**Hand-over after the customer visit: industrial table lamp**

The customer sells desks and shelving to cafés, studios and home offices. They want an industrial-style table lamp to go with them: one bulb under a dome shade that can be raised, swung and tilted. It should look like old workshop plant, with the hand controls in plain view. Volume is 3,000 a year.

**Place and reach**
- It stands under a shelf 650 mm above the desk, at any height setting.
- At its lowest, with the shade facing down, 220 mm stays free beneath the shade.
- The base fits in a 180 mm circle. The shade's centre hangs at least 130 mm from the base's centre.

**Movement**
- Height travel at least 90 mm; swing at least 75 degrees to each side; tilt at least 45 degrees in all. No movement may wind up or strain the cord.
- All settings are locked by hand, without tools, with no more than 0.6 N m.
- Locked, the height holds a 50 N push straight down in line with its travel, and the tilt holds 0.3 N m.

**Standing**
- It stands on a 6 degree slope in every setting.
- No more than 2.8 kg with cord and plug.

**Electrical**
- 230 V, 50 Hz, dry indoor rooms, IP20, to IEC 60598-1. The sockets are two-pin (EN 50075) and have no earth.
- E14 bulb, up to 60 W, globe 45 mm across and 78 mm long. At least 10 mm of air between glass and shade.

**The maker**
A lighting and metal-furniture firm with general machining, sheet, tube, joining and finishing shops. It buys from foundries, forges, moulders, extruders, glassworks, wood turners, platers, and fastener and electrical wholesalers.

## Design

## What the shade's overhang does to the lamp

The base may be 180 mm across and the shade must hang 130 mm out. I take 155 mm of reach and a 157 mm base standing on a 152 mm pad. The shade then hangs at twice the support radius of 76 mm.

I take the head, with its yoke and wheel, at 0.6 kg, centred 155 mm out when the shade faces down.

- **Tipping on the level:** 0.6 × (155 − 76) = 47 kg mm. A 1.2 kg ballast on the axis gives 1.2 × 76 = 91 kg mm against it.
- **Bending in the arm:** 0.6 × 9.81 × 155 = 0.91 N m.
- **Sliding:** an offset load tries to jam the height guide, so guide length matters more than strength.

## Choosing the layout

| Question | Option | Result |
|---|---|---|
| Height | Collar with a side arm on a full-height post | A 40 mm collar jams once friction passes 40 / (2 × 155) = 0.13; the cord must travel outside |
| | Sprung, jointed arms | Must balance 0.9 N m through two more joints |
| | **Arm telescoping in a stem** | The stem hides a long guide; chosen |
| Tilt | Ball joint | Lets the shade spin and twist the cord unless a further stop is added |
| | **Yoke with two pivots** | One axis, easily stopped; chosen |
| Base | Iron casting in the visible shape, 5 mm walls | About 1.1 kg, centred 32 mm up, with a casting skin on show |
| | Steel disc under a thin cover | 1.2 kg needs about 9 mm of plate, plus a 65 mm spacer under the cover's top |
| | **Spun shell over an iron weight with a column** | 172 cm³ × 7.2 g = 1.2 kg, centred 18 mm up; chosen |

The controls are two identical valve wheels, 48 mm across. One locks height and swing, the other locks tilt.

## An arm that slides without jamming

The stem is 15 × 1 tube and the arm 12 × 1.2. A tee on the stem guides the arm in a 12.4 mm bore about 39 mm long. Alone it would jam at a friction of 0.13, as the collar does. So a plug reaches 125 mm below the arm's tail and ends in a round foot that runs in the stem. Fully raised, foot and tee top are still about 162 mm apart, and the limit rises to 162 / (2 × 155) = 0.52.

The wheel's M6 screw presses a phenolic shoe on the arm, so no steel tip cuts the paint. At 0.6 N m the screw gives 0.6 / (0.2 × 0.006) = 500 N. Two faces at a friction of 0.15 then hold 150 N. The hub stays 1.5 mm off the boss, so the shoe bears first.

## One screw that stops lift and swing

An M5 screw in the stem's back stands in a long flat on the tail plug. Going up 45 mm, the plug's foot meets it. After 90 degrees either way, the flat meets its side. Going down 65 mm, the ferrule on the arm lands on the tee. While the stop holds, the arm cannot be pulled out and the cord cannot wind up.

## A pivot that grips on washers, not threads

The yoke is 3 mm steel, 60 mm between its legs. One leg turns on a plain journal of the wheel's hub, the other on a shoulder screw. Both are 8 mm across in 8.3 mm holes.

The wheel squeezes the near leg between two fibre washers. With 500 N, a friction of 0.15 and a radius of about 5 mm, each face holds 0.15 × 500 × 0.005 = 0.38 N m. I count only the inner one, since the outer one can turn the wheel on its thread. A wave washer on the far side keeps some drag when the wheel is eased. Pips on the pivot nuts meet a tab on each leg, 30 degrees to each side of the yoke's line.

## Getting the cord to a hot lampholder

With no earth in the socket, the lamp is class II, so the cord's sheath stays whole up to the holder's insulating cap. PVC cord runs from plug to switch. From there a 180 °C silicone cord enters the arm through a branch on the ferrule's back and leaves at the tip.

The arm bends through 160 degrees, and a 4.2 mm cord has 5.4 mm of room in the 9.6 mm bore. Moving from the outer to the inner wall frees 5.4 × 2.79 = 15 mm. I estimate that full tilt draws 14 mm.

## Making 3,000 a year

| Piece | Material | Process | What it asks of the shape |
|---|---|---|---|
| Base shell | DC01, 0.8 | Spun, rim rounded | Rounded steps opening toward the rim |
| Neck | DC01, 0.8 | Spun on a split mandrel, drilled | Rounded waist; drilled holes made last |
| Dome | DC01, 0.6 | Spun, rim rolled | Flat crown for the tailstock |
| Weight | Cast iron | Sand cast, faced, drilled | Draft, fillets |
| Pad | Felt | Die cut | Plain outline |
| Stem | S235 | Sawn, drilled | Stock tube |
| Stem foot | S235 | Turned, tapped | Chamfered spigot, braze gap |
| Arm | S355 | Bent, ends reamed | Bend radii of two diameters or more |
| Tail plug | C45 | Turned, flat milled | Bar-size outside |
| Tee, ferrule, stop nut, pivot nuts | Cast steel | Investment cast, drilled or reamed, tapped | Even walls, saddles cast to fit |
| Clamp shoe | Phenolic laminate | Turned | Plain disc |
| Yoke | S355, 3 | Laser cut, bent in a U die | One bend radius |
| Holder strap | DC01, 3 | Laser cut, bent, tapped, zinc plated | Holes clear of the bends |
| Valve wheels | Zinc | Die cast round the screw | Draft, open windows |

Fingers meet the base shell's rim when they hold or lift the base, and a plain trimmed edge could cut them. A short step at the spinning lathe therefore deburrs the rim and rounds it to 0.3 mm on both sides before painting.

The visible made pieces are painted matt black, after any brazing and welding, with threads and fits masked. Screw heads are blackened. The dome is white inside, as the reflector.

**Bought:** porcelain E14 holder, bulb, cord set with switch and plug, cord grips, sleeves and bushings, M10×1 lamp nipples, screws, nuts and washers.

## Building it round the cord

1. Braze foot, tee and stop nut to the stem. Braze ferrule and tail plug and weld the yoke to the arm, then drill the cord hole. Braze the pivot nuts and weld the dome to the neck. Paint.
2. Clamp stem, shell and weight with one nut from below; glue on the felt.
3. Push the cord up the arm and slide on its grips, sleeves and the neck. Wire the holder and screw its strap into the neck.
4. Hang a fibre washer on each pivot nut, lower the yoke over them, and fit the shoulder screw with its wave washer and the wheel with the third fibre washer.
5. Lower the arm into the tee. Fit stop screw, shoe and stem wheel.
6. Wire the switch, fit the bulb and test.

## Check against the brief

| Target | Verdict |
|---|---|
| Under a 650 mm shelf | Met: 575 mm fully raised |
| 220 mm free under the shade | Met: 260 mm at the lowest |
| Base in a 180 mm circle | Met: 157 mm |
| Shade 130 mm out | Met: 155 mm facing down; 136 mm at the rim's centre at full inward tilt |
| Height travel 90 mm | Met: 110 mm |
| Swing 75 degrees each side | Met: 90 degrees |
| Tilt 45 degrees | Met: 60 degrees |
| Cord not wound or strained | Missed: the stops prevent winding only up to about 3.5 N m of swing, which a hard push can exceed with the base held; slack and flexing life to be tested |
| Height holds 50 N at 0.6 N m | Met: about 150 N; the same clamp locks the swing |
| Tilt holds 0.3 N m at 0.6 N m | Missed at full outward tilt: the head's own weight, about 0.43 kg centred 39 mm below the pivot, takes an estimated 0.13 N m with the shade 50 degrees from vertical, so the inner face's 0.38 N m leaves about 0.25 N m; the inner washer and its pivot nut must be widened |
| 6 degree slope | To be tested; estimated 11 degrees at worst |
| 2.8 kg | To be tested; estimated 2.5 kg with cord |
| 10 mm from glass to shade | Met: about 19 mm at the closest |
| Hand controls in plain view | Met: one wheel on the stem, one on the yoke |
| E14, 60 W, two-pin supply | Met by the holder, the plug and class II wiring |
| IEC 60598-1, IP20 | To be tested, above all the cord's temperature |

**Trade-offs I accept**
- The arm sinks when its wheel is eased, so the user must hold it. The base wants a second hand while the head is moved.
- The tee's bore is unlined, so sliding will wear the arm's paint.

**To change before release**

The model doesn't have these changes yet: it still shows the unstrengthened stop screw and plug, and the 14 mm inner washer and pivot nut face.
- The swing stop bears an estimated 3.5 N m, about 23 N at the shade. Normally the base turns on its felt first, but with the base held a hard push could damage the stop. A broken stop would let the cord wind up, so screw and plug must be strengthened for such a push, by an amount still to be worked out and then tested with the base held.
- The tilt's inner washer and its pivot nut's face must grow from 14 to about 17 mm, the width of the yoke's leg. At a friction radius of about 6 mm the inner face then holds 0.45 N m, which leaves about 0.32 N m beside the head's own weight; this is to be tested at full outward tilt.

design.py (build123d, millimetres) builds the pieces and their assembly, and ends with product, the parts list, where each made piece names the folder of its shop programs. Part 1 of 2:

FILE: design.py
"""Industrial table lamp: a telescoping arm and a tilting dome shade, each locked by a valve wheel."""
from math import asin, ceil, cos, degrees, radians, sin, tan

from build123d import *


SHEET, DOME_SHEET, SPIN_R = 0.8, 0.6, 1.6  # base shell and neck; dome; their least radius
PLATE, STRAP_BEND = 3, 3  # yoke and strap; the strap's inside radius
YOKE_BEND = 6  # the least inside radius of its steel
BRAZE_GAP, WELD_GAP = 0.1, 0.2  # on the diameter
NIPPLE_D, NIPPLE_PITCH, NIPPLE_BORE, NIPPLE_HOLE = 10, 1, 7, 10.5  # lamp thread M10x1
NUT_AF, NUT_H, THIN_NUT_H, WASHER_D, WASHER_T, LOCK_D, LOCK_T = 16, 8.4, 5, 20, 2, 18, 1  # M10 nuts and washers
SCREW_D, SCREW_L, SCREW_AF, SCREW_HEAD = 6, 16, 10, 4  # ISO 4017 M6x16

# Base; the steps are the inside of the shell as (radius, height, corner radius)
BASE_H, BASE_R, BASE_RIM_Z, BASE_RIM_ROUND = 77, 77.5, 1.5, 0.3
BASE_CEILING = BASE_H - SHEET
BASE_STEPS = [(19.5, BASE_CEILING, 2), (20, 61.5, 5), (25.5, 53.5, 20), (30.5, 49, 2), (32, 45.5, 3), (45, 40.5, 40), (56.5, 34, 2),
              (58, 29, 2.4), (65, 25.5, 3), (67, 18, 2.4), (74, 14.5, 5)]
PAD_D, PAD_T, PAD_HOLE = 152, 2, 40  # the hole leaves the stem nut open to a socket
WEIGHT_R, WEIGHT_DISC, WEIGHT_DRAFT, WEIGHT_ROUND, WEIGHT_FILLET = 76, 6, 15, 2, 5
COLUMN_ROOT, COLUMN_SHOULDER, COLUMN_R = (26, 10.5), (18, 57), 16  # the weight's column as (radius, height)
RECESS_R, RECESS_MOUTH, RECESS_TOP_R, RECESS_Z, SEAT_D, SEAT_DEPTH, WEIGHT_HOLE = 19, 5, 14.5, 45, 25, 2, 11  # room for the nut and its socket
STEM_NIPPLE_L = 55

# Stem and clamp; beads are (radius, height), three points to an arc
STEM_D, ARM_D = 15, 12
STEM_WALL, ARM_WALL = 1, 1.2
FOOT_D, FOOT_FLANGE, FOOT_RIM = 19, 2.5, 1
FOOT_SPIGOT = 12
CLAMP_Z, CLAMP_TURN = 335, -10
TEE_D, TEE_BELOW, TEE_ABOVE, TEE_NOSE, TEE_NOSE_D, TEE_BAND, TEE_BAND_D = 19, 13, 35, 3, 17.2, (8, 10.5), 19.8
TEE_BEADS = [[(8.8, TEE_BAND[1]), (9.3, 12.5), (8.6, 14.5)], [(8.6, 16), (9.7, 22), (8.6, 27.5)], [(8.6, 29), (9.3, 32), (7.7, TEE_ABOVE)]]
BOSS_D, BOSS_X, BOSS_BLEND = 12, 17, 1.8
TEE_BORE, TEE_SOCKET, BOSS_RECESS_D, BOSS_RECESS = 12.4, 8, 8.5, 2.5  # the recess takes the wheel's journal
SHOE_D, SHOE_L = 4.8, 2.5  # between the clamp screw's tip and the arm's paint
STEM_Z, STEM_TOP = BASE_H + FOOT_FLANGE, CLAMP_Z - TEE_BELOW + TEE_SOCKET
STEM_L = STEM_TOP - STEM_Z

# Arm
ARCH_Z, ARCH_R, ARCH_ANGLE = 444, 80, 120
TIP_R, TIP_ANGLE, TIP_L = 24, 40, 5
ARM_SEAT_D = 10  # both ends of the tube are reamed
FERRULE_Z, FERRULE_H = 435, 21
FERRULE_BEADS = [[(7.2, 0), (8.8, 3.7), (7.4, 7.5)], [(7.4, 9), (8.6, 14.5), (7.9, FERRULE_H)]]
FERRULE_SEAT, FERRULE_MOUTH = 9, 13.9  # the bore opens where the bend starts
ENTRY_Z, ENTRY_TURN, ENTRY_DROOP, ENTRY_D = 13, 5, 30, 6.8  # the cord's way in, through a branch on the ferrule's back
BRANCH_D, BRANCH_L, BRANCH_DEPTH, BRANCH_THREAD = 13, 19, 8.5, 6.5  # tapped M10x1 for the cord grip

# Lift and swing: a screw in the stem's back stands in a long flat of the tail plug, whose foot is the arm's lower guide
LOWER = FERRULE_Z - CLAMP_Z - TEE_ABOVE
RAISE, SWING = 45, 90
STOP_SCREW_D, STOP_SCREW_L, STOP_HOLE, STOP_NUT_D, STOP_NUT_H = 5, 10, 5.5, 12, 5
TAIL_SPIGOT, TAIL_COLLAR, TAIL_FOOT, TAIL_CHAMFER, TAIL_SPARE = 15, 3, 6, 0.8, 1
TAIL_FLAT = TAIL_SPARE + LOWER + STOP_SCREW_D + RAISE
TAIL_L, TAIL_Z = TAIL_COLLAR + TAIL_FLAT + TAIL_FOOT, STEM_TOP - RAISE
STOP_Z = TAIL_Z - TAIL_COLLAR - TAIL_FLAT + RAISE + STOP_SCREW_D / 2

# Yoke
YOKE_W, YOKE_L, YOKE_GAP = 17, 70, 60
YOKE_SEAT, PIVOT_HOLE, YOKE_PLAY = 4, 8.3, 0.4  # from the arm's end to the yoke's back; the pivot holes; the head's room to go in
TAB_W, TAB_L = 4, 13  # on each leg's end; it swings between the pips of a pivot nut
YOKE_LEAN = 180 - ARCH_ANGLE - TIP_ANGLE

# Head, with heights from the pivot; the profiles are the inside of the shells
HEAD_TILT = 2
TILT = 30  # to each side of the yoke's line; the cord then bends at 14 mm and takes up its slack in the arch
CAP_Z, CAP_R, CAP_ROUND, BELLY_Z, BELLY_ROUND = 43, 27, 15, 21, 20
WAIST_R, WAIST_Z, WAIST_BEAD, WAIST_BEAD_H, CONE_ANGLE, CONE_Z = 21.3, 10, 1.4, 5, 13.5, -25.5
SKIRT_R, SKIRT_STEP_Z, SKIRT_Z = 33.7, -27, -31.5
SHOULDER_SLOPE, DOME_R, RIM_Z, RIM_BEAD, RIM_CURL = 26, 82.5, -106.5, 2.4, 270
CROWN_R, CROWN_ROUND, CROWN_HOLE = 31.5, 4, 54  # the dome's flat top inside the neck
PIVOT_D, PIVOT_SHANK_D, PIVOT_SEAT_D, PIVOT_L, PIVOT_PILOT = 14, 9.7, 10, 8, 0.9
PIP_D, PIP_H, PIP_R, EAR_W = 3.5, 3.5, 11, 6
JOURNAL_D, JOURNAL_L = 8, 3.2  # the wheel's hub and the far screw's shoulder run in the yoke
SHOULDER_L, SHOULDER_THREAD, SHOULDER_HEAD_D, SHOULDER_HEAD_H = 4, 9, 13, 3.1  # DIN 923 M6x4
FIBRE_T, FIBRE_BORE, WAVE_D, WAVE_T, WAVE_BORE = 1, 8.2, 16, 0.5, 8.4
PIP_ANGLE = TILT + degrees(asin((TAB_W + PIP_D) / 2 / PIP_R))
TILT_RANGE = [YOKE_LEAN - HEAD_TILT + side * TILT for side in (-1, 1)]
PIVOT_Y = (YOKE_GAP - YOKE_PLAY) / 2 - FIBRE_T
LEG_Y = PIVOT_Y + FIBRE_T + PLATE
STRAP_SCREW_D, STRAP_SCREW_Z, STRAP_WASHER_D, STRAP_WASHER_T = 3, -7.5, 7, 0.5
STRAP_Z, STRAP_W, STRAP_EYE, STRAP_INSET, STRAP_SCREW_L, STRAP_SCREW_HOLE = 14, 8, 18, 0.35, 5, 3.5
VENTS, VENT_D, VENT_R = 8, 5, 11.5  # in the neck's top
HOLDER_D, HOLDER_L, HOLDER_CAP, HOLDER_FLOOR, TERMINAL_X, HOLDER_NIPPLE_L, HOLDER_THREAD = 28, 54, 8, 21, 7, 25, 8
E14_D, E14_PITCH, E14_L, E14_SKIRT_D, E14_CAP_L = 14, 2.82, 16, 17.5, 26  # E14 cap and holder to IEC 60061
BULB_D, BULB_L = 45, 78

# Valve wheel, with heights from the back of its hub
WHEEL_D, WHEEL_H, SPOKES, SPOKE_W, SPOKE_DRAFT, SPOKE_ROUND, SPOKE_CENTRE, SPOKE_ROOT = 48, 16, 8, 5.4, 4, 1.7, 12.5, 16.2
RIM_PLANE, RIM_D, RIM_WAIST, LOBE_D, LOBE_R = 5, 3.6, 18.6, 6.4, 21.3
HUB_D, HUB_NECK, HUB_HEAD_D, RING_D, RING_Z, RING_H, DISH_D, DISH_Z, HUB_DRAFT = 11, 2, 15, 26, 10, 15, 18.5, 12, 0.3
SCREW_SUNK = 6  # shank inside the hub

# Cord set
CORD_D, FLAT_CORD_D = 4.2, 4.5  # from the switch to the lamp; the plug's cord is flat, 3.4 x 5.6, and drawn round
HANK_BEND, CORD_LEAD = 15, 8  # the spare cord's bends, of over three diameters; its way out of plug and switch to the first corner
CORE_D, GRIP_D, GRIP_L, GRIP_BORE, SLEEVE_D, SLEEVE_BORE, HEAT_SLEEVE_L = 2.8, 13, 16, 3.6, 7, 6, 28
ENTRY_GRIP_D, ENTRY_GRIP_L, ENTRY_GRIP_THREAD, ENTRY_SLEEVE_L = 12, 10, 5, 11
GROMMET_HOLE, GROMMET_BORE, TIP_BORE = 12, 9, 6.5
SWITCH_L, SWITCH_W, SWITCH_T, ROCKER_L, ROCKER_W, ROCKER_DEPTH, ROCKER_THROW = 58, 25, 16, 18, 10, 2.7, 16
PLUG_W, PLUG_T, PLUG_NOSE, PIN_D, PIN_L, PIN_SLEEVE, PIN_PITCH = 35.3, 13.7, 18, 4, 19, 10, 18.6  # Europlug, EN 50075
PLUG_BODY, PLUG_L = 42, 62

BOTTOM = (Align.CENTER, Align.CENTER, Align.MIN)
TOP = (Align.CENTER, Align.CENTER, Align.MAX)


def on_arch(angle):
    """A place on the arch's centre line, with z along the tube."""
    return Pos(-ARCH_R, 0, ARCH_Z) * Rot(0, -angle, 0) * Pos(ARCH_R, 0, 0)


def on_tip(angle):
    """The same on the tight bend at its end."""
    return on_arch(ARCH_ANGLE) * Pos(-TIP_R, 0, 0) * Rot(0, -angle, 0) * Pos(TIP_R, 0, 0)


def cone_r(z):
    """The inside radius of the neck's cone."""
    return WAIST_R + (WAIST_Z - z) * tan(radians(CONE_ANGLE))


# Places, each with z along its own axis
CLAMP = Pos(0, 0, CLAMP_Z) * Rot(0, 0, CLAMP_TURN)
STOP = Pos(0, STEM_D / 2 + STOP_NUT_H, STOP_Z) * Rot(-90, 0, 0)
FERRULE = Pos(0, 0, FERRULE_Z) * Rot(0, 0, ENTRY_TURN)
BRANCH = Pos(0, 0, ENTRY_Z) * Rot(-90 - ENTRY_DROOP, 0, 0)
ENTRY = FERRULE * BRANCH
TIP = on_tip(TIP_ANGLE) * Pos(0, 0, TIP_L)
PIVOT = (TIP * Pos(0, 0, YOKE_L - YOKE_SEAT)).position
HEAD = Pos(PIVOT) * Pos(0, -YOKE_PLAY / 2, 0) * Rot(0, HEAD_TILT, 0)
NEAR, FAR = HEAD * Rot(90, 0, 0), HEAD * Rot(0, 0, 180) * Rot(90, 0, 0)
STRAP_SEATS = [Rot(0, 0, a) * Pos(cone_r(STRAP_SCREW_Z), 0, STRAP_SCREW_Z) * Rot(0, 90 - CONE_ANGLE, 0) * Pos(0, 0, SHEET) for a in (0, 180)]
HOLDER = HEAD * Pos(0, 0, STRAP_Z - PLATE)
WHEELS = [CLAMP * Rot(0, 90, 0) * Pos(0, 0, ARM_D / 2 + SHOE_L + SCREW_L - SCREW_SUNK), NEAR * Pos(0, 0, LEG_Y + FIBRE_T) * Rot(0, 0, 9)]
SWITCH = Pos(-96, -27, SWITCH_W / 2) * Rot(0, 0, -44) * Rot(90, 0, 0)
ROCKER = SWITCH * Pos(0, 0, SWITCH_T / 2 - ROCKER_DEPTH)
PLUG = Pos(-135, -73, PLUG_T / 2) * Rot(0, 0, -31) * Rot(90, 90, 0)


def round_corner(sketch, point, radius):
    fillet(sketch.vertices().sort_by_distance((*point, 0))[0], radius)


def beads(arcs):
    """Arcs with a straight groove between each two."""
    for arc in arcs:
        ThreePointArc(arc)
    for below, above in zip(arcs, arcs[1:]):
        Line(below[-1], above[0])


def drilled(d, depth):
    """A blind hole along +z, with the drill's point."""
    with BuildPart() as hole:
        Cylinder(d / 2, depth, align=BOTTOM)
        with Locations((0, 0, depth)):
            Cone(d / 2, 0, 0.3 * d, align=BOTTOM)
    return hole.part


def base_profile():
    with BuildLine() as line:
        FilletPolyline((NIPPLE_HOLE / 2, BASE_CEILING), *[p[:2] for p in BASE_STEPS], (BASE_R, BASE_RIM_Z), radius=[p[2] for p in BASE_STEPS])
    return line.wire()


def neck_profile():
    """Ball cap, a small bead at the waist, cone and skirt."""
    concave = SPIN_R + SHEET
    corners = [(CAP_R, CAP_Z, CAP_ROUND), (CAP_R, BELLY_Z, BELLY_ROUND), (WAIST_R, WAIST_Z + WAIST_BEAD_H / 2, concave), (WAIST_R + WAIST_BEAD, WAIST_Z, SPIN_R),
               *[(cone_r(z), z, concave) for z in (WAIST_Z - WAIST_BEAD_H / 2, CONE_Z)], (SKIRT_R, SKIRT_STEP_Z, SPIN_R)]
    with BuildLine() as line:
        FilletPolyline((GROMMET_HOLE / 2, CAP_Z), *[p[:2] for p in corners], (SKIRT_R, SKIRT_Z), radius=[p[2] for p in corners])
    return line.wire()


def dome_profile():
    """The neck's skirt sits on the straight slope of the shoulder."""
    slope = radians(SHOULDER_SLOPE)
    shoulder = (SKIRT_R, SKIRT_Z - DOME_SHEET / cos(slope))
    crown_z = shoulder[1] + (SKIRT_R - CROWN_R) * tan(slope)
    with BuildLine() as line:
        FilletPolyline((CROWN_HOLE / 2, crown_z), (CROWN_R, crown_z), shoulder, radius=CROWN_ROUND)
        bowl = TangentArc(shoulder, (DOME_R, RIM_Z), tangent=(cos(slope), -sin(slope)))
        JernArc(bowl @ 1, bowl % 1, RIM_BEAD, RIM_CURL)
    return line.wire()


def spun(profile, sheet):
    with BuildPart() as shell:
        with BuildSketch(Plane.XZ):
            with BuildLine():
                add(profile)
                offset(amount=sheet, side=Side.LEFT)
            make_face()
        revolve(axis=Axis.Z)
    return shell.part


def make_base_shell():
    """Fingers meet its rim, so both edges there are rounded."""
    with BuildPart() as shell:
        add(spun(base_profile(), SHEET))
        fillet(shell.edges().filter_by(GeomType.CIRCLE).sort_by(Axis.Z)[:2], BASE_RIM_ROUND)
    return shell.part


def make_dome():
    return spun(dome_profile(), DOME_SHEET)


def make_neck():
    with BuildPart() as neck:
        add(spun(neck_profile(), SHEET))
        Cylinder(PIVOT_SEAT_D / 2, YOKE_GAP, rotation=(90, 0, 0), mode=Mode.SUBTRACT)
        with Locations(STRAP_SEATS):
            Hole(STRAP_SCREW_HOLE / 2, PLATE)
        with Locations((0, 0, CAP_Z)), PolarLocations(VENT_R, VENTS):
            Cylinder(VENT_D / 2, 4 * SHEET, mode=Mode.SUBTRACT)
    return neck.part


def weight_blank(stock):
    """The weight's outside, with stock on top of its column."""
    edge = (WEIGHT_R - WEIGHT_DISC * tan(radians(WEIGHT_DRAFT)), PAD_T + WEIGHT_DISC)
    taper = (COLUMN_SHOULDER[0] - COLUMN_R) / (BASE_CEILING - COLUMN_SHOULDER[1])
    top = BASE_CEILING + stock
    with BuildPart() as blank:
        with BuildSketch(Plane.XZ) as section:
            Polygon((0, PAD_T), (WEIGHT_R, PAD_T), edge, COLUMN_ROOT, COLUMN_SHOULDER, (COLUMN_R - stock * taper, top), (0, top), align=None)
            round_corner(section, edge, WEIGHT_ROUND)
            round_corner(section, COLUMN_ROOT, WEIGHT_FILLET)
        revolve(axis=Axis.Z)
    return blank.part


def weight_recess():
    with BuildPart() as recess:
        with BuildSketch(Plane.XZ) as section:
            Polygon((0, PAD_T), (RECESS_R + RECESS_MOUTH, PAD_T), (RECESS_R, PAD_T + RECESS_MOUTH), (RECESS_TOP_R, RECESS_Z), (0, RECESS_Z), align=None)
            round_corner(section, (RECESS_TOP_R, RECESS_Z), WEIGHT_ROUND)
        revolve(axis=Axis.Z)
    return recess.part


def make_weight():
    with BuildPart() as weight:
        add(weight_blank(0))
        add(weight_recess(), mode=Mode.SUBTRACT)
        with Locations(Pos(0, 0, RECESS_Z) * Rot(180, 0, 0)):
            CounterBoreHole(WEIGHT_HOLE / 2, SEAT_D / 2, SEAT_DEPTH)
    return weight.part


def make_pad():
    with BuildPart() as pad:
        Cylinder(PAD_D / 2, PAD_T, align=BOTTOM)
        Hole(PAD_HOLE / 2)
    return pad.part


def make_foot():
    spigot, top = (STEM_D - BRAZE_GAP) / 2 - STEM_WALL, FOOT_FLANGE + FOOT_SPIGOT
    with BuildPart() as foot:
        with BuildSketch(Plane.XZ):
            Polygon((0, 0), (FOOT_D / 2, 0), (FOOT_D / 2, FOOT_RIM), (FOOT_D / 2 - FOOT_FLANGE + FOOT_RIM, FOOT_FLANGE), (spigot, FOOT_FLANGE), (spigot, top), (0, top), align=None)
        revolve(axis=Axis.Z)
        chamfer(foot.edges().sort_by(Axis.Z)[-1], 0.5)
        Hole(NIPPLE_D / 2)
    return foot.part


def make_stem():
    with BuildPart() as stem:
        with BuildSketch():
            Circle(STEM_D / 2)
            Circle(STEM_D / 2 - STEM_WALL, mode=Mode.SUBTRACT)
        extrude(amount=STEM_L)
        with Locations(Pos(0, 0, -STEM_Z) * STOP):
            Hole(STOP_HOLE / 2, STOP_NUT_H + STEM_D / 2)
    return stem.part


def stop_nut_casting():
    """The origin is in its face; its saddle is brazed on the stem."""
    with BuildPart() as casting:
        Cylinder(STOP_NUT_D / 2, STOP_NUT_H + STEM_D / 2, align=TOP)
        with Locations((0, 0, -STOP_NUT_H - STEM_D / 2)):
            Cylinder((STEM_D + BRAZE_GAP) / 2, 2 * STOP_NUT_D, rotation=(90, 0, 0), mode=Mode.SUBTRACT)
    return casting.part


def make_stop_nut():
    with BuildPart() as nut:
        add(stop_nut_casting())
        Hole(STOP_SCREW_D / 2)
    return nut.part


def tee_casting(bore):
    """The origin is on the clamp screw's axis."""
    with BuildPart() as casting:
        with BuildSketch(Plane.YZ) as section:
            with BuildLine():
                Polyline(TEE_BEADS[-1][-1], (0, TEE_ABOVE), (0, -TEE_BELOW), (TEE_NOSE_D / 2, -TEE_BELOW), (TEE_D / 2, TEE_NOSE - TEE_BELOW),
                         (TEE_D / 2, TEE_BAND[0]), (TEE_BAND_D / 2, TEE_BAND[0] + 0.5), (TEE_BAND_D / 2, TEE_BAND[1]), TEE_BEADS[0][0])
                beads(TEE_BEADS)
            make_face()
            round_corner(section, (TEE_BAND_D / 2, TEE_BAND[1]), 0.8)
        revolve(axis=Axis.Z)
        with BuildSketch(Plane.YZ):
            Circle(BOSS_D / 2)
        extrude(amount=BOSS_X)
        fillet(casting.edges(Select.NEW), BOSS_BLEND)
        Hole(bore / 2)
    return casting.part


def make_tee():
    socket, recess = drilled(STEM_D + BRAZE_GAP, TEE_SOCKET), drilled(BOSS_RECESS_D, BOSS_RECESS)
    with BuildPart() as tee:
        add(tee_casting(TEE_BORE))
        with Locations((0, 0, -TEE_BELOW)):
            add(socket, mode=Mode.SUBTRACT)
        with Locations((0, 0, TEE_ABOVE)):
            CounterSinkHole(TEE_BORE / 2, TEE_BORE / 2 + 0.4, 1, 90)
        with Locations(Pos(BOSS_X, 0, 0) * Rot(0, -90, 0)):
            add(recess, mode=Mode.SUBTRACT)
            Hole(SCREW_D / 2, BOSS_X)
    return tee.part


def make_shoe():
    with BuildPart() as shoe:
        Cylinder(SHOE_D / 2, SHOE_L, align=BOTTOM)
    return shoe.part


def make_arm():
    with BuildPart() as arm:
        with BuildLine(Plane.XZ):
            Line((0, TAIL_Z), (0, ARCH_Z))
            arch = CenterArc((-ARCH_R, ARCH_Z), ARCH_R, 0, ARCH_ANGLE)
            tip = JernArc(arch @ 1, arch % 1, TIP_R, TIP_ANGLE)
            Line(tip @ 1, tip @ 1 + (tip % 1) * TIP_L)
        with BuildSketch(Plane.XY.offset(TAIL_Z)):
            Circle(ARM_D / 2)
            Circle(ARM_D / 2 - ARM_WALL, mode=Mode.SUBTRACT)
        sweep()
        for end, depth in ((Pos(0, 0, TAIL_Z) * Rot(180, 0, 0), TAIL_SPIGOT + 2), (TIP, TIP_L - 0.2)):
            with Locations(end):
                Cylinder(ARM_SEAT_D / 2, depth, align=TOP, mode=Mode.SUBTRACT)
        with Locations(ENTRY):
            Cylinder(ENTRY_D / 2, BRANCH_L, align=BOTTOM, mode=Mode.SUBTRACT)
    return arm.part


def ferrule_core(bore):
    seat = (ARM_D + BRAZE_GAP) / 2
    with BuildPart() as core:
        Cylinder(bore / 2, FERRULE_H, align=BOTTOM)
        with Locations((0, 0, FERRULE_SEAT)):
            Cone(seat, FERRULE_MOUTH / 2, FERRULE_H - FERRULE_SEAT, align=BOTTOM)
    return core.part


def ferrule_blank():
    with BuildPart() as blank:
        with BuildSketch(Plane.XZ):
            with BuildLine():
                Polyline(FERRULE_BEADS[-1][-1], (0, FERRULE_H), (0, 0), FERRULE_BEADS[0][0])
                beads(FERRULE_BEADS)
            make_face()
        revolve(axis=Axis.Z)
        with Locations(BRANCH):
            Cylinder(BRANCH_D / 2, BRANCH_L, align=BOTTOM)
    return blank.part

def make_ferrule():
    with BuildPart() as ferrule:
        add(ferrule_blank())
        add(ferrule_core(ARM_D + BRAZE_GAP), mode=Mode.SUBTRACT)
        with Locations(BRANCH * Pos(0, 0, BRANCH_L)):
            CounterBoreHole(ENTRY_D / 2, (NIPPLE_D - NIPPLE_PITCH) / 2, BRANCH_DEPTH, BRANCH_L)
            Hole(NIPPLE_D / 2, BRANCH_THREAD)
    return ferrule.part

def make_tail_plug():
    """The flat lies half a screw beyond the axis, so it meets the stop screw's side after a quarter turn each way."""
    with BuildPart() as plug:
        Cylinder(ARM_D / 2, TAIL_L, align=TOP)
        Cylinder((ARM_SEAT_D - BRAZE_GAP) / 2, TAIL_SPIGOT, align=BOTTOM)
        ends = plug.edges().sort_by(Axis.Z)
        chamfer([ends[0], ends[-1]], TAIL_CHAMFER)
        with Locations((0, -STOP_SCREW_D / 2, -TAIL_COLLAR)):
            Box(ARM_D, ARM_D, TAIL_FLAT, align=(Align.CENTER, Align.MIN, Align.MAX), mode=Mode.SUBTRACT)
    return plug.part


def leg_outline(length):
    """A leg of the yoke along y, with its pivot at the origin."""
    with BuildSketch() as leg:
        Circle(YOKE_W / 2)
        Rectangle(YOKE_W, length, align=(Align.CENTER, Align.MIN))
        Rectangle(TAB_W, TAB_L, align=(Align.CENTER, Align.MAX))
        fillet([v for v in leg.vertices() if v.Y < -1], 1)
    return leg.face()


def make_yoke():
    """The origin is on the pivot axis."""
    half, web, leg = YOKE_GAP / 2, YOKE_L - PLATE, leg_outline(YOKE_L)
    with BuildPart() as yoke:
        with BuildSketch(Plane.YZ):
            with BuildLine():
                FilletPolyline((-half, -YOKE_W), (-half, web), (half, web), (half, -YOKE_W), radius=YOKE_BEND)
                offset(amount=PLATE, side=Side.LEFT)
            make_face()
        extrude(amount=YOKE_W / 2, both=True)
        with BuildSketch(Plane.XZ):
            add(leg)
            Circle(PIVOT_HOLE / 2, mode=Mode.SUBTRACT)
        extrude(amount=YOKE_GAP, both=True, mode=Mode.INTERSECT)
        with Locations((0, 0, YOKE_L)):
            Hole((ARM_D + WELD_GAP) / 2, PLATE)
    return yoke.part


def make_strap():
    """It bridges the neck from inside and carries the lampholder; each leg is tapped M3."""
    cone = radians(CONE_ANGLE)
    inside = lambda z: (cone_r(z) - (STRAP_INSET + PLATE) / cos(cone), z)
    corner, end = inside(STRAP_Z - PLATE), inside(STRAP_SCREW_Z - STRAP_W)
    with BuildPart() as strap:
        with BuildSketch(Plane.XZ):
            with BuildLine():
                FilletPolyline((-end[0], end[1]), (-corner[0], corner[1]), corner, end, radius=STRAP_BEND)
                offset(amount=PLATE, side=Side.LEFT)
            make_face()
        extrude(amount=STRAP_W / 2, both=True)
        with BuildSketch([Plane(seat) for seat in STRAP_SEATS]):
            Rectangle(STRAP_W, STRAP_W, align=(Align.MIN, Align.CENTER))
            Circle(STRAP_W / 2, mode=Mode.SUBTRACT)
            Circle(STRAP_SCREW_D / 2)
        extrude(amount=-2 * PLATE, mode=Mode.SUBTRACT)
        with BuildSketch(Plane.XY.offset(STRAP_Z)):
            Circle(STRAP_EYE / 2)
        extrude(amount=-PLATE)
        fillet(strap.edges(Select.NEW).filter_by(Axis.Z), PLATE / 2)
        Hole(NIPPLE_HOLE / 2)
    return strap.part


def pivot_nut_casting():
    """The origin is in its friction face, with y up. Its saddle fits the neck's cone, and a pilot carries the friction washer."""
    skin = (SHEET + BRAZE_GAP / 2) / cos(radians(CONE_ANGLE))
    ears = (-90 - PIP_ANGLE, -90 + PIP_ANGLE)
    with BuildPart() as casting:
        with BuildSketch() as outline:
            Circle(PIVOT_D / 2)
            with Locations([Rot(0, 0, ear) * Pos(PIP_R / 2, 0) for ear in ears]):
                SlotCenterToCenter(PIP_R, EAR_W)
            fillet([v for v in outline.vertices() if abs(Vector(v).length - PIVOT_D / 2) < 0.01 and v.Y < -1], 1.5)
        extrude(amount=-PIVOT_L)
        with Locations((0, 0, -PIVOT_Y)):
            Cone(cone_r(-PIVOT_D) + skin, cone_r(PIVOT_D) + skin, 2 * PIVOT_D, rotation=(-90, 0, 0), mode=Mode.SUBTRACT)
        Cylinder(PIVOT_SHANK_D / 2, PIVOT_L, align=TOP)
        Cylinder(JOURNAL_D / 2, PIVOT_PILOT, align=BOTTOM)
        with Locations([Rot(0, 0, ear) * Pos(PIP_R, 0) for ear in ears]):
            Cylinder(PIP_D / 2, PIP_H, align=BOTTOM)
    return casting.part


def make_pivot_nut():
    with BuildPart() as nut:
        add(pivot_nut_casting())
        Hole(SCREW_D / 2)
    return nut.part


def make_spoke():
    """A rib with a round back and drafted sides, from the hub's ring down to a lobe of the rim."""
    inner = DISH_D / 2 + 1.5
    with BuildPart() as spoke:
        with BuildSketch(Plane.XY.offset(RIM_PLANE)) as section:
            with Locations((SPOKE_CENTRE, 0)):
                Trapezoid(SPOKE_W, WHEEL_H - RIM_PLANE, 90 - SPOKE_DRAFT, rotation=-90, align=(Align.CENTER, Align.MIN))
            fillet(section.vertices().group_by(Axis.X)[-1], SPOKE_ROUND)
        revolve(axis=Axis((SPOKE_CENTRE, 0, RIM_PLANE), (0, -1, 0)), revolution_arc=110)
        with BuildSketch(Plane.XZ):
            Polygon((SPOKE_ROOT, RIM_PLANE), (WHEEL_D, RIM_PLANE), (WHEEL_D, WHEEL_H + 1), (inner + 1, WHEEL_H + 1), (inner - 1, DISH_Z), (RING_D / 2 - 1, RING_Z + 0.5), align=None)
        extrude(amount=SPOKE_W, both=True, mode=Mode.INTERSECT)
        with Locations((LOBE_R, 0, RIM_PLANE)):
            Sphere(LOBE_D / 2, rotation=(0, 0, 180))
        split(bisect_by=Plane.YZ.offset(WHEEL_D / 2), keep=Keep.BOTTOM)  # a small flat takes the gate
    return spoke.part


def make_wheel():
    """It is cast round the hexagon head of its screw, which carries the torque."""
    pitch = 360 / SPOKES
    with BuildPart() as scallop:
        with BuildLine():
            arc = ThreePointArc((LOBE_R, 0), Vector(RIM_WAIST, 0).rotate(Axis.Z, pitch / 2), Vector(LOBE_R, 0).rotate(Axis.Z, pitch))
        with BuildSketch(Plane(arc @ 0, z_dir=arc % 0)):
            Circle(RIM_D / 2)
        sweep()
    spoke, screw = make_spoke(), make_wheel_screw()
    with BuildPart() as wheel:
        with BuildSketch(Plane.XZ) as hub:
            Polygon((0, -JOURNAL_L), (JOURNAL_D / 2 - 0.1, -JOURNAL_L), (JOURNAL_D / 2, 0), (HUB_D / 2, 0), (HUB_D / 2 + HUB_DRAFT, HUB_NECK),
                    (HUB_HEAD_D / 2, SCREW_SUNK), (HUB_HEAD_D / 2 + HUB_DRAFT, RING_Z - 1), (RING_D / 2, RING_Z),
                    (RING_D / 2 - HUB_DRAFT, RING_H), (DISH_D / 2 + HUB_DRAFT, RING_H), (DISH_D / 2, DISH_Z), (0, DISH_Z), align=None)
            fillet(hub.vertices().group_by(Axis.Y)[-1], 1.2)
            round_corner(hub, (HUB_HEAD_D / 2, RING_Z - 1), 1)
            round_corner(hub, (DISH_D / 2, DISH_Z), 0.5)
        revolve(axis=Axis.Z)
        with PolarLocations(0, SPOKES):
            add([spoke, Pos(0, 0, RIM_PLANE) * scallop.part])
        with Locations((0, 0, SCREW_SUNK)):
            add(screw, mode=Mode.SUBTRACT)
    return wheel.part


def make_wheel_screw():
    with BuildPart() as screw:
        with BuildSketch():
            RegularPolygon(SCREW_AF / 2, 6, major_radius=False)
        extrude(amount=SCREW_HEAD)
        Cylinder(SCREW_D / 2, SCREW_L, align=TOP)
        chamfer(screw.edges().sort_by(Axis.Z)[0], 0.6)
    return screw.part


def make_button_screw(d, length, head_d, head_h, key):
    """ISO 7380."""
    with BuildPart() as screw:
        with BuildSketch(Plane.XZ):
            with BuildLine():
                side = Polyline((0.35 * d, head_h), (0, head_h), (0, -length), (d / 2, -length), (d / 2, 0), (head_d / 2, 0), (head_d / 2, 0.15 * head_h))
                RadiusArc(side @ 0, side @ 1, head_d / 2)
            make_face()
        revolve(axis=Axis.Z)
        with BuildSketch(Plane.XY.offset(head_h)):
            RegularPolygon(key / 2, 6, major_radius=False)
        extrude(amount=-0.6 * head_h, mode=Mode.SUBTRACT)
    return screw.part


def make_shoulder_screw():
    """DIN 923; the origin is where its shoulder seats."""
    with BuildPart() as screw:
        Cylinder(SCREW_D / 2, SHOULDER_THREAD, align=TOP)
        Cylinder(JOURNAL_D / 2, SHOULDER_L, align=BOTTOM)
        with Locations((0, 0, SHOULDER_L)):
            Cylinder(SHOULDER_HEAD_D / 2, SHOULDER_HEAD_H, align=BOTTOM)
        with Locations((0, 0, SHOULDER_L + SHOULDER_HEAD_H)):
            Box(SHOULDER_HEAD_D, 1.6, 1.5, align=TOP, mode=Mode.SUBTRACT)
    return screw.part


def make_ring(outer, bore, height):
    """A washer or a nipple."""
    with BuildPart() as ring:
        Cylinder(outer / 2, height, align=BOTTOM)
        Hole(bore / 2)
    return ring.part


def make_nut(height):
    with BuildPart() as nut:
        with BuildSketch():
            RegularPolygon(NUT_AF / 2, 6, major_radius=False)
            Circle(NIPPLE_D / 2, mode=Mode.SUBTRACT)
        extrude(amount=height)
    return nut.part


def make_bushing(flange_d, flange_h, shank_d, shank_l, lip, bore):
    """The flange stands on z = 0 and has a rounded mouth; the lip catches behind sheet or grips in a bore."""
    with BuildPart() as bushing:
        Cylinder(flange_d / 2, flange_h, align=BOTTOM)
        Cylinder(shank_d / 2, shank_l, align=TOP)
        with Locations((0, 0, -SHEET)):
            Cone(shank_d / 2, shank_d / 2 + lip, shank_l - SHEET, align=TOP)
        Hole(bore / 2)
        fillet(bushing.edges().group_by(Axis.Z)[-1], 1.2)
    return bushing.part


def make_entry_grip():
    """Its head stands on z = 0; the bore is as its clamp screw leaves it."""
    with BuildPart() as grip:
        Cylinder(ENTRY_GRIP_D / 2, ENTRY_GRIP_L, align=BOTTOM)
        Cylinder(NIPPLE_D / 2, ENTRY_GRIP_THREAD, align=TOP)
        Hole(GRIP_BORE / 2)
        fillet(grip.edges().group_by(Axis.Z)[-1], 1.5)
    return grip.part


def make_cord_grip():
    with BuildPart() as grip:
        Cylinder(GRIP_D / 2, GRIP_L, align=BOTTOM)
        chamfer(grip.edges().sort_by(Axis.Z)[-1], 1.5)
        Hole(GRIP_BORE / 2)
        Cylinder(NIPPLE_D / 2, HOLDER_CAP, align=BOTTOM, mode=Mode.SUBTRACT)
    return grip.part


def make_holder():
    """The origin is on top of its cap; the room under the cap holds the two terminals."""
    contact, room, skirt = E14_CAP_L - HOLDER_L, HOLDER_D / 2 - 3, E14_SKIRT_D / 2 + 2
    with BuildPart() as holder:
        Cylinder(HOLDER_D / 2, HOLDER_L, align=TOP)
        chamfer(holder.edges().sort_by(Axis.Z)[-1], 5)
        with BuildSketch(Plane.XZ):
            Polygon((0, 0), (0, -HOLDER_FLOOR), (room, -HOLDER_FLOOR), (room, -HOLDER_CAP), (NIPPLE_D / 2, -HOLDER_CAP), (NIPPLE_D / 2, 0), align=None)
            Polygon((0, contact), (0, -HOLDER_L), (skirt, -HOLDER_L), (skirt, contact - E14_L), (E14_D / 2, contact - E14_L), (E14_D / 2, contact), align=None)
        revolve(axis=Axis.Z, mode=Mode.SUBTRACT)
        with Locations((-TERMINAL_X, 0, -HOLDER_FLOOR), (TERMINAL_X, 0, -HOLDER_FLOOR)):
            Box(4, 5, 3, align=BOTTOM)
    return holder.part


def make_bulb():
    """The origin is its centre contact."""
    centre = BULB_D / 2 - BULB_L
    with BuildPart() as bulb:
        with BuildSketch(Plane.XZ) as section:
            Polygon((0, 0), (0, centre), (E14_SKIRT_D / 2, centre), (E14_SKIRT_D / 2, -E14_L - 3), (E14_D / 2, -E14_L - 1), (E14_D / 2, -3), (2.5, 0), align=None)
            with Locations((0, centre)):
                Circle(BULB_D / 2)
            split(bisect_by=Plane.YZ)
            round_corner(section, (E14_SKIRT_D / 2, BULB_D - BULB_L), 10)
        revolve(axis=Axis.Z)
    return bulb.part


def make_switch():
    """The cord runs along x and the rocker faces +z; a seam parts the two shells."""
    with BuildPart() as switch:
        with BuildSketch():
            RectangleRounded(SWITCH_L, SWITCH_W, 8)
        extrude(amount=SWITCH_T / 2, both=True)
        fillet(switch.edges().filter_by(Plane.XY), 2.5)
        with BuildSketch():
            RectangleRounded(SWITCH_L + 1, SWITCH_W + 1, 8.5)
            RectangleRounded(SWITCH_L - 0.8, SWITCH_W - 0.8, 7.6, mode=Mode.SUBTRACT)
        extrude(amount=0.25, both=True, mode=Mode.SUBTRACT)
        with BuildSketch(Plane.XY.offset(SWITCH_T / 2)):
            RectangleRounded(ROCKER_L + 1.6, ROCKER_W + 0.6, 2)
        extrude(amount=-6, mode=Mode.SUBTRACT)
    return switch.part


def make_rocker():
    """The origin is its pivot."""
    with BuildPart() as rocker:
        with BuildSketch(Plane.XZ):
            with BuildLine():
                side = Polyline((0.5 - ROCKER_L / 2, 4.5), (-ROCKER_L / 2, -2), (ROCKER_L / 2, -2), (ROCKER_L / 2 - 0.5, 4.5))
                SagittaArc(side @ 0, side @ 1, -1)
            make_face()
        extrude(amount=ROCKER_W / 2, both=True)
        fillet(rocker.edges().filter_by(lambda edge: abs((edge % 0.5).Z) > 0.9), 1.7)
    return rocker.part


def make_plug():
    """The origin is in its face, with the pins toward -z and a ribbed sleeve at the cord."""
    w, t = PLUG_W / 2, PLUG_T / 2
    with BuildPart() as plug:
        with BuildSketch() as face:
            Polygon((w, 0), (w - t, t), (t - w, t), (-w, 0), (t - w, -t), (w - t, -t), align=None)
            fillet(face.vertices(), 1)
        extrude(amount=PLUG_NOSE)
        for z, wide, thick in ((PLUG_NOSE, PLUG_W, PLUG_T), (PLUG_BODY - 8, 24, 12.5), (PLUG_BODY - 3, 26, 13.5), (PLUG_BODY, 22, 12)):
            with BuildSketch(Plane.XY.offset(z)):
                RectangleRounded(wide, thick, 5)
        loft(ruled=True)
        with BuildSketch(Plane.XY.offset(PLUG_BODY)):
            SlotOverall(9, 7)
        extrude(amount=PLUG_L - PLUG_BODY)
        for k, z in enumerate(range(PLUG_BODY, PLUG_L, 4)):
            with BuildSketch(Plane.XY.offset(z + 1)):
                SlotOverall(15 - k, 11 - k / 2)
            extrude(amount=3)
        with GridLocations(PIN_PITCH, 0, 2, 1):
            Cylinder(PIN_D / 2, PIN_SLEEVE, align=TOP)
    return plug.part


def make_plug_pin():
    """The bare end, beyond its insulating sleeve."""
    with BuildPart() as pin:
        Cylinder(PIN_D / 2, PIN_L - PIN_SLEEVE, align=TOP)
        fillet(pin.edges().sort_by(Axis.Z)[0], 1.5)
    return pin.part


def at(place, x=0, y=0, z=0):
    return list((place * Pos(x, y, z)).position)


def way(place, x=0, y=0, z=1):
    return list(Vector(at(place, x, y, z)) - place.position)


def lying(points, first, last):
    """Cord on the frame through points, leaving and arriving in the given directions."""
    ways = [first, *[list((Vector(b) - Vector(a)).normalized()) for a, b in zip(points, points[2:])], last]
    return [["frame", list(point), direction] for point, direction in zip(points, ways)]


def hanked(corners):
    """Cord on the frame from corner to corner, with an even bend at each."""
    points = [Vector(corner) for corner in corners]
    ways = [(b - a).normalized() for a, b in zip(points, points[1:])]
    bends = []
    for corner, a, b in zip(points[1:], ways, ways[1:]):
        turn, axis = a.get_angle(b), Axis((0, 0, 0), a.cross(b))
        inward, steps = a.rotate(axis, 90) * HANK_BEND, ceil(turn / 30)
        centre = corner - a * HANK_BEND * tan(radians(turn / 2)) + inward
        bends += [(centre - inward.rotate(axis, turn * k / steps), a.rotate(axis, turn * k / steps)) for k in range(steps + 1)]
    return [["frame", list(point), list(direction)] for point, direction in [(points[0], ways[0]), *bends, (points[-1], ways[-1])]]


def put(copies, direction=None, travel=0):
    step = {"put": copies if isinstance(copies, list) else [copies]}
    return {**step, "from": direction, "travel": travel} if direction else step


if __name__ == "__main__":
    wheel, wheel_screw, pivot_nut = make_wheel(), make_wheel_screw(), make_pivot_nut()
    fibre_washer, wave_washer = make_ring(PIVOT_D, FIBRE_BORE, FIBRE_T), make_ring(WAVE_D, WAVE_BORE, WAVE_T)
    lock_washer, strap_screw = make_ring(LOCK_D, NIPPLE_HOLE, LOCK_T), make_button_screw(STRAP_SCREW_D, STRAP_SCREW_L, 5.7, 1.65, 2)
    washer_z, sheath_end = RECESS_Z + SEAT_DEPTH - WASHER_T, -HOLDER_CAP - 3
    assembly = Compound(children=[
        make_base_shell(),  # Base shell-1
        make_weight(),  # Weight-1
        make_pad(),  # Pad-1
        Pos(0, 0, BASE_H) * make_foot(),  # Stem foot-1
        Pos(0, 0, BASE_H + FOOT_SPIGOT - STEM_NIPPLE_L) * make_ring(NIPPLE_D, NIPPLE_BORE, STEM_NIPPLE_L),  # Stem nipple, thread lock-1
        Pos(0, 0, washer_z) * make_ring(WASHER_D, NIPPLE_HOLE, WASHER_T),  # Stem washer-1
        Pos(0, 0, washer_z - LOCK_T) * lock_washer,  # Lock washer-1
        Pos(0, 0, washer_z - LOCK_T - NUT_H) * make_nut(NUT_H),  # Stem nut-1
        Pos(0, 0, STEM_Z) * make_stem(),  # Stem-1
        CLAMP * make_tee(),  # Tee-1
        CLAMP * Rot(0, 90, 0) * Pos(0, 0, ARM_D / 2) * make_shoe(),  # Clamp shoe-1
        STOP * make_stop_nut(),  # Stop nut-1
        STOP * make_button_screw(STOP_SCREW_D, STOP_SCREW_L, 9.5, 2.75, 3),  # Stop screw, thread lock-1
        make_arm(),  # Arm-1
        Pos(0, 0, TAIL_Z) * make_tail_plug(),  # Tail plug-1
        FERRULE * make_ferrule(),  # Ferrule-1
        Pos(PIVOT) * Rot(0, YOKE_LEAN, 0) * make_yoke(),  # Yoke-1
        ENTRY * Pos(0, 0, BRANCH_L) * make_entry_grip(),  # Entry grip-1
        ENTRY * Pos(0, 0, BRANCH_L - ENTRY_GRIP_THREAD - ENTRY_SLEEVE_L) * make_ring(SLEEVE_D, SLEEVE_BORE, ENTRY_SLEEVE_L),  # Entry sleeve-1
        TIP * make_bushing(13, 1.5, ARM_SEAT_D, TIP_L - 0.5, 0.02, TIP_BORE),  # Tip bushing-1
        HEAD * make_neck(),  # Neck-1
        HEAD * make_dome(),  # Dome-1
        HEAD * Pos(0, 0, CAP_Z + SHEET) * make_bushing(16, 2.5, GROMMET_HOLE, 3, 0.8, GROMMET_BORE),  # Neck grommet-1
        HEAD * make_strap(),  # Holder strap-1
        *[HEAD * seat * make_ring(STRAP_WASHER_D, STRAP_SCREW_D + 0.2, STRAP_WASHER_T) for seat in STRAP_SEATS],  # Strap washer
        *[HEAD * seat * Pos(0, 0, STRAP_WASHER_T) * strap_screw for seat in STRAP_SEATS],  # Strap screw, thread lock
        HOLDER * Pos(0, 0, -HOLDER_THREAD) * make_ring(NIPPLE_D, NIPPLE_BORE, HOLDER_NIPPLE_L),  # Holder nipple-1
        HOLDER * Pos(0, 0, PLATE) * lock_washer,  # Lock washer-2
        HOLDER * Pos(0, 0, PLATE + LOCK_T) * make_nut(THIN_NUT_H),  # Holder nut-1
        HOLDER * Pos(0, 0, PLATE + LOCK_T + THIN_NUT_H) * make_cord_grip(),  # Cord grip-1
        HOLDER * Pos(0, 0, sheath_end) * make_ring(SLEEVE_D, SLEEVE_BORE, HEAT_SLEEVE_L),  # Heat sleeve-1
        HOLDER * make_holder(),  # Lampholder-1
        HOLDER * Pos(0, 0, E14_CAP_L - HOLDER_L) * make_bulb(),  # Bulb-1
        *[side * Pos(0, 0, PIVOT_Y) * pivot_nut for side in (NEAR, FAR)],  # Pivot nut
        *[side * Pos(0, 0, y) * fibre_washer for side, y in ((NEAR, PIVOT_Y), (FAR, PIVOT_Y), (NEAR, LEG_Y))],  # Friction washer
        FAR * Pos(0, 0, LEG_Y + YOKE_PLAY) * wave_washer,  # Wave washer-1
        FAR * Pos(0, 0, PIVOT_Y + PIVOT_PILOT) * make_shoulder_screw(),  # Pivot screw, thread lock-1
        *[place * wheel for place in WHEELS],  # Valve wheel
        *[place * Pos(0, 0, SCREW_SUNK) * wheel_screw for place in WHEELS],  # Wheel screw

        SWITCH * make_switch(),  # Cord switch-1
        ROCKER * Rot(0, ROCKER_THROW / 2, 0) * make_rocker(),  # Switch rocker-1
        PLUG * make_plug(),  # Plug-1
        *[PLUG * Pos(side * PIN_PITCH / 2, 0, -PIN_SLEEVE) * make_plug_pin() for side in (-1, 1)],  # Plug pin
    ])

    PAINT, UP, DOWN = "#2b2a29 matt paint", [0, 0, 1], [0, 0, -1]
    CORD_SWITCH = "inline cord rocker switch 250 V 2 A, class II, with terminals for both cores and two cord clamps"

    EUROPLUG = "Europlug EN 50075 250 V 2.5 A, class II, moulded on 90 C cord H03V2V2H2-F 2 x 0.75"
    SLEEVING = "silicone-coated glass-fibre heat sleeving 6 x 0.5"

    def made(folder, material, finish=PAINT, **more):
        return {"folder": folder, "material": material, "finish": finish, **more}

    def bought(name, material, finish, **more):
        return {"bought": name, "material": material, "finish": finish, **more}

    def thread(male, d, pitch, start, end):
        return {"male": male, "d": d, "pitch": pitch, "from": [0, 0, start], "to": [0, 0, end]}

    # The spare cord lies in a hank before the base; the rest hangs behind the stem
    hank = [at(PLUG, z=PLUG_L), at(PLUG, z=PLUG_L + CORD_LEAD), (-37, -104, 6), (-22, -94, 3), (33, -113, 3), (40, -70, 16), (-19, -88, 3), (-60, -53, 3),
            (-65, -108, 10), (-16, -91, 9), (4, -135, 2), (36, -133, 8), (22, -91, 10), (-19, -89, 8), (-56, -53, 8), (-62, -103, 22), (-19, -98, 11),
            (2, -123, 12), (31, -113, 14), (17, -87, 16), (-22, -89, 13), (-47, -67, 15), at(SWITCH, x=SWITCH_L / 2 + CORD_LEAD), at(SWITCH, x=SWITCH_L / 2)]
    drop = [at(SWITCH, x=-SWITCH_L / 2), (-122, 9, 16), (-112, 23, 28), (-91, 28, 43), (-60, 26, 63), (-35, 21, 86), (-18, 20, 113), (-11, 21, 145), (-7, 26, 230), (-4, 38, 340)]

    product = {
        "name": "Industrial table lamp, class II",
        "yearly": 3000,
        "pieces": {
            "Base shell": made("base_shell", "steel DC01"),
            "Weight": made("weight", "cast iron"),
            "Pad": made("pad", "felt", "black felt"),
            "Stem foot": made("stem_foot", "mild steel S235", threads=[thread(False, NIPPLE_D, NIPPLE_PITCH, 0, FOOT_FLANGE + FOOT_SPIGOT)]),
            "Stem": made("stem", "mild steel S235"),
            "Tee": made("tee", "cast steel"),
            "Clamp shoe": made("clamp_shoe", "phenolic laminate", "brown plastic"),
            "Stop nut": made("stop_nut", "cast steel"),
            "Arm": made("arm", "structural steel S355"),
            "Tail plug": made("tail_plug", "steel C45"),
            "Ferrule": made("ferrule", "cast steel"),
            "Yoke": made("yoke", "structural steel S355"),
            "Neck": made("neck", "steel DC01"),
            "Dome": made("dome", "steel DC01", inside="white paint"),  # the inside is the reflector
            "Pivot nut": made("pivot_nut", "cast steel"),
            "Holder strap": made("holder_strap", "steel DC01", "zinc steel"),
            "Valve wheel": made("valve_wheel", "zinc"),
            "Wheel screw": {"bought": f"ISO4017 M{SCREW_D}x{SCREW_L}", "finish": "blackened steel"},
            "Pivot screw, thread lock": bought(f"slotted shoulder screw DIN 923 M{SCREW_D}x{SHOULDER_L}", "steel", "blackened steel",
                                               threads=[thread(True, SCREW_D, 1, 0, -SHOULDER_THREAD)]),
            "Stop screw, thread lock": {"bought": f"ISO7380 M{STOP_SCREW_D}x{STOP_SCREW_L}", "finish": "blackened steel"},
            "Strap washer": {"bought": f"ISO7089 M{STRAP_SCREW_D}", "finish": "blackened steel"},
            "Strap screw, thread lock": {"bought": f"ISO7380 M{STRAP_SCREW_D}x{STRAP_SCREW_L}", "finish": "blackened steel"},
            "Wave washer": {"bought": f"DIN137 M{JOURNAL_D}", "finish": "blackened steel"},  # 1.6 high when free and 0.9 once it has drawn the far leg in; drawn flat
            "Stem washer": {"bought": f"ISO7089 M{NIPPLE_D}"},
            "Stem nut": {"bought": f"ISO4032 M{NIPPLE_D}x{NIPPLE_PITCH}"},  # sold with this fine thread as ISO 8673
            "Holder nut": {"bought": f"ISO4035 M{NIPPLE_D}x{NIPPLE_PITCH}"},  # sold with this fine thread as ISO 8675
            "Lock washer": bought("serrated lock washer DIN 6798 M10", "spring steel", "zinc steel"),
            "Friction washer": bought("fibre friction washer 8.2 x 14 x 1", "phenolic laminate", "black plastic"),
            "Stem nipple, thread lock": bought(f"lamp nipple M10x1 x {STEM_NIPPLE_L}", "steel", "zinc steel", threads=[thread(True, NIPPLE_D, NIPPLE_PITCH, 0, STEM_NIPPLE_L)]),
            "Holder nipple": bought(f"lamp nipple M10x1 x {HOLDER_NIPPLE_L}", "steel", "zinc steel", threads=[thread(True, NIPPLE_D, NIPPLE_PITCH, 0, HOLDER_NIPPLE_L)]),
            "Entry grip": bought("cord grip, male M10x1, with clamp screw", "PA6-GF30 V0", "black plastic", threads=[thread(True, NIPPLE_D, NIPPLE_PITCH, 0, -ENTRY_GRIP_THREAD)]),
            "Entry sleeve": bought(SLEEVING, "silicone", "white rubber"),  # it bends with the cord over the tube's edge, and is drawn straight
            "Tip bushing": bought("ribbed push-in cord bushing, bore 6.5, for a 10 mm tube bore", "PA6", "black plastic"),
            "Neck grommet": bought("cord grommet, bore 9, for a 12 mm hole", "silicone", "black rubber"),
            "Cord grip": bought("cord grip M10x1 with clamp screw", "PA6-GF30 V0", "black plastic", threads=[thread(False, NIPPLE_D, NIPPLE_PITCH, 0, HOLDER_CAP)]),
            "Heat sleeve": bought(SLEEVING, "silicone", "white rubber"),
            "Lampholder": bought("lampholder E14 250 V 2 A T210, class II, with M10x1 cap, lock screw and two terminals", "porcelain", "white", grams=45,
                                 threads=[thread(False, NIPPLE_D, NIPPLE_PITCH, 0, -HOLDER_CAP),
                                          thread(False, E14_D, E14_PITCH, E14_CAP_L - HOLDER_L, E14_CAP_L - HOLDER_L - E14_L)]),
            "Bulb": bought("bulb E14 P45 230 V 60 W", "glass", "clear", grams=18, threads=[thread(True, E14_D, E14_PITCH, -3, -E14_L)]),
            "Cord switch": bought(CORD_SWITCH, "PC V0", "black plastic", grams=15),
            "Switch rocker": bought(CORD_SWITCH, "PC V0", "black plastic", grams=1),
            "Plug": bought(EUROPLUG, "PVC", "black plastic", grams=20),
            "Plug pin": bought(EUROPLUG, "brass", "nickel"),
        },
        "bodies": {
            "frame": ["Base shell-1"],
            "stem wheel": ["Valve wheel-1", "Wheel screw-1"],
            "arm": ["Arm-1", "Tail plug-1", "Ferrule-1", "Yoke-1", "Entry grip-1", "Entry sleeve-1", "Tip bushing-1", "Wave washer-1", "Friction washer-3"],
            "head": ["Neck-1", "Dome-1", "Neck grommet-1", "Holder strap-1", "Strap washer-1", "Strap washer-2", "Strap screw, thread lock-1",
                     "Strap screw, thread lock-2", "Holder nipple-1", "Lock washer-2", "Holder nut-1", "Cord grip-1",
                     "Heat sleeve-1", "Lampholder-1", "Bulb-1", "Pivot nut-1", "Pivot nut-2", "Friction washer-1", "Friction washer-2", "Pivot screw, thread lock-1"],
            "head wheel": ["Valve wheel-2", "Wheel screw-2"],
            "rocker": ["Switch rocker-1"],
        },
        "joins": [
            ["Stem foot-1", "Stem-1", "solder"], ["Tee-1", "Stem-1", "solder"], ["Stop nut-1", "Stem-1", "solder"],  # brazed by torch, the tee on a mandrel
            ["Ferrule-1", "Arm-1", "solder"], ["Tail plug-1", "Arm-1", "solder"],  # brazed by torch, in a V-block
            ["Pivot nut-1", "Neck-1", "solder"], ["Pivot nut-2", "Neck-1", "solder"],  # brazed by torch over their saddles, on one rod
            ["Yoke-1", "Arm-1", "weld"], ["Dome-1", "Neck-1", "weld"],  # TIG
            ["Entry sleeve-1", "Ferrule-1", "press"], ["Tip bushing-1", "Arm-1", "press"], ["Neck grommet-1", "Neck-1", "snap"],
            ["Valve wheel-1", "Wheel screw-1", "overmould"], ["Valve wheel-2", "Wheel screw-2", "overmould"],
            ["Pad-1", "Weight-1", "glue"],
        ],
        "joints": [
            {"name": "clamp", "type": "screw", "on": "frame", "moves": "stem wheel", "at": at(WHEELS[0]), "axis": way(WHEELS[0]), "pitch": 1, "range": [0, 6 * 360], "comes_out": True},
            {"name": "lift", "type": "turn-slide", "on": "frame", "moves": "arm", "at": at(CLAMP), "axis": UP, "range": {"slide": [-LOWER, RAISE], "turn": [-SWING, SWING]},
             "after": {"clamp": 180}, "holds_by": ["Clamp shoe-1", "Arm-1"]},
            {"name": "tilt", "type": "hinge", "on": "arm", "moves": "head", "at": list(PIVOT), "axis": [0, 1, 0], "range": TILT_RANGE,
             "after": {"lock": 90}, "holds_by": ["Friction washer-1", "Yoke-1"]},
            {"name": "lock", "type": "screw", "on": "head", "moves": "head wheel", "at": at(WHEELS[1]), "axis": way(NEAR), "pitch": 1, "range": [0, 7 * 360], "comes_out": True},
            {"name": "switch", "type": "hinge", "on": "frame", "moves": "rocker", "at": at(ROCKER), "axis": way(ROCKER, 0, -1, 0), "range": [0, ROCKER_THROW],
             "holds_by": ["Switch rocker-1", "Cord switch-1"]},
        ],
        "stops": [
            {"joint": "lift.slide", "at": -LOWER, "between": ["Ferrule-1", "Tee-1"]},
            *[{"joint": joint, "at": end, "between": ["Tail plug-1", "Stop screw, thread lock-1"]} for joint, end in (("lift.slide", RAISE), ("lift.turn", -SWING), ("lift.turn", SWING))],
            *[{"joint": "tilt", "at": end, "between": ["Pivot nut-1", "Yoke-1"]} for end in TILT_RANGE],
        ],
        "cables": [
            # Plug to switch: PVC cord. The switch breaks the brown core
            {"d": FLAT_CORD_D, "finish": "black plastic", "through": hanked(hank)},
            # Switch to lampholder: 180 C cord, 2 x 0.75, with FEP cores in a silicone sheath, gripped at the entry and at the holder.
            # Between the outside and the inside of the arch's bore it has 15 mm of slack, of which full tilt draws 14 out of the tip
            {"d": CORD_D, "finish": "black silicone rubber", "through": [
                *lying(drop, way(SWITCH, -1, 0, 0), UP),
                ["arm", at(FERRULE, 0, 44, -28), UP], *[["arm", at(ENTRY, z=z), way(ENTRY, z=-1)] for z in (BRANCH_L + ENTRY_GRIP_L, BRANCH_L - BRANCH_DEPTH)],
                ["arm", at(on_arch(11), y=-2.5), way(on_arch(11))],
                *[["arm", at(place, x=1), way(place)] for place in map(on_arch, (35, 55, 75, 100))],
                ["arm", at(on_tip(10)), way(on_tip(10))], ["arm", at(TIP, x=0.8), way(TIP, 0.25, 0, 1)],
                ["head", at(HEAD, 11, 0, CAP_Z + 12), way(HEAD, -0.8, 0, -0.6)], ["head", at(HEAD, 2.3, 0, CAP_Z + 3), way(HEAD, -0.45, 0, -0.9)],
                *[["head", at(HOLDER, z=z), way(HEAD, z=-1)] for z in (PLATE + LOCK_T + THIN_NUT_H + GRIP_L, sheath_end)]]},
            # Both cores lie in glass-fibre sleeves, drawn as one with them
            *[{"d": CORE_D, "finish": finish, "through": [["head", at(HOLDER, side * CORE_D / 2, 0, sheath_end), way(HEAD, z=-1)], ["head", at(HOLDER, side * TERMINAL_X, 0, 3 - HOLDER_FLOOR), way(HEAD, z=-1)]]}
              for side, finish in ((1, "brown plastic"), (-1, "blue plastic"))],
        ],
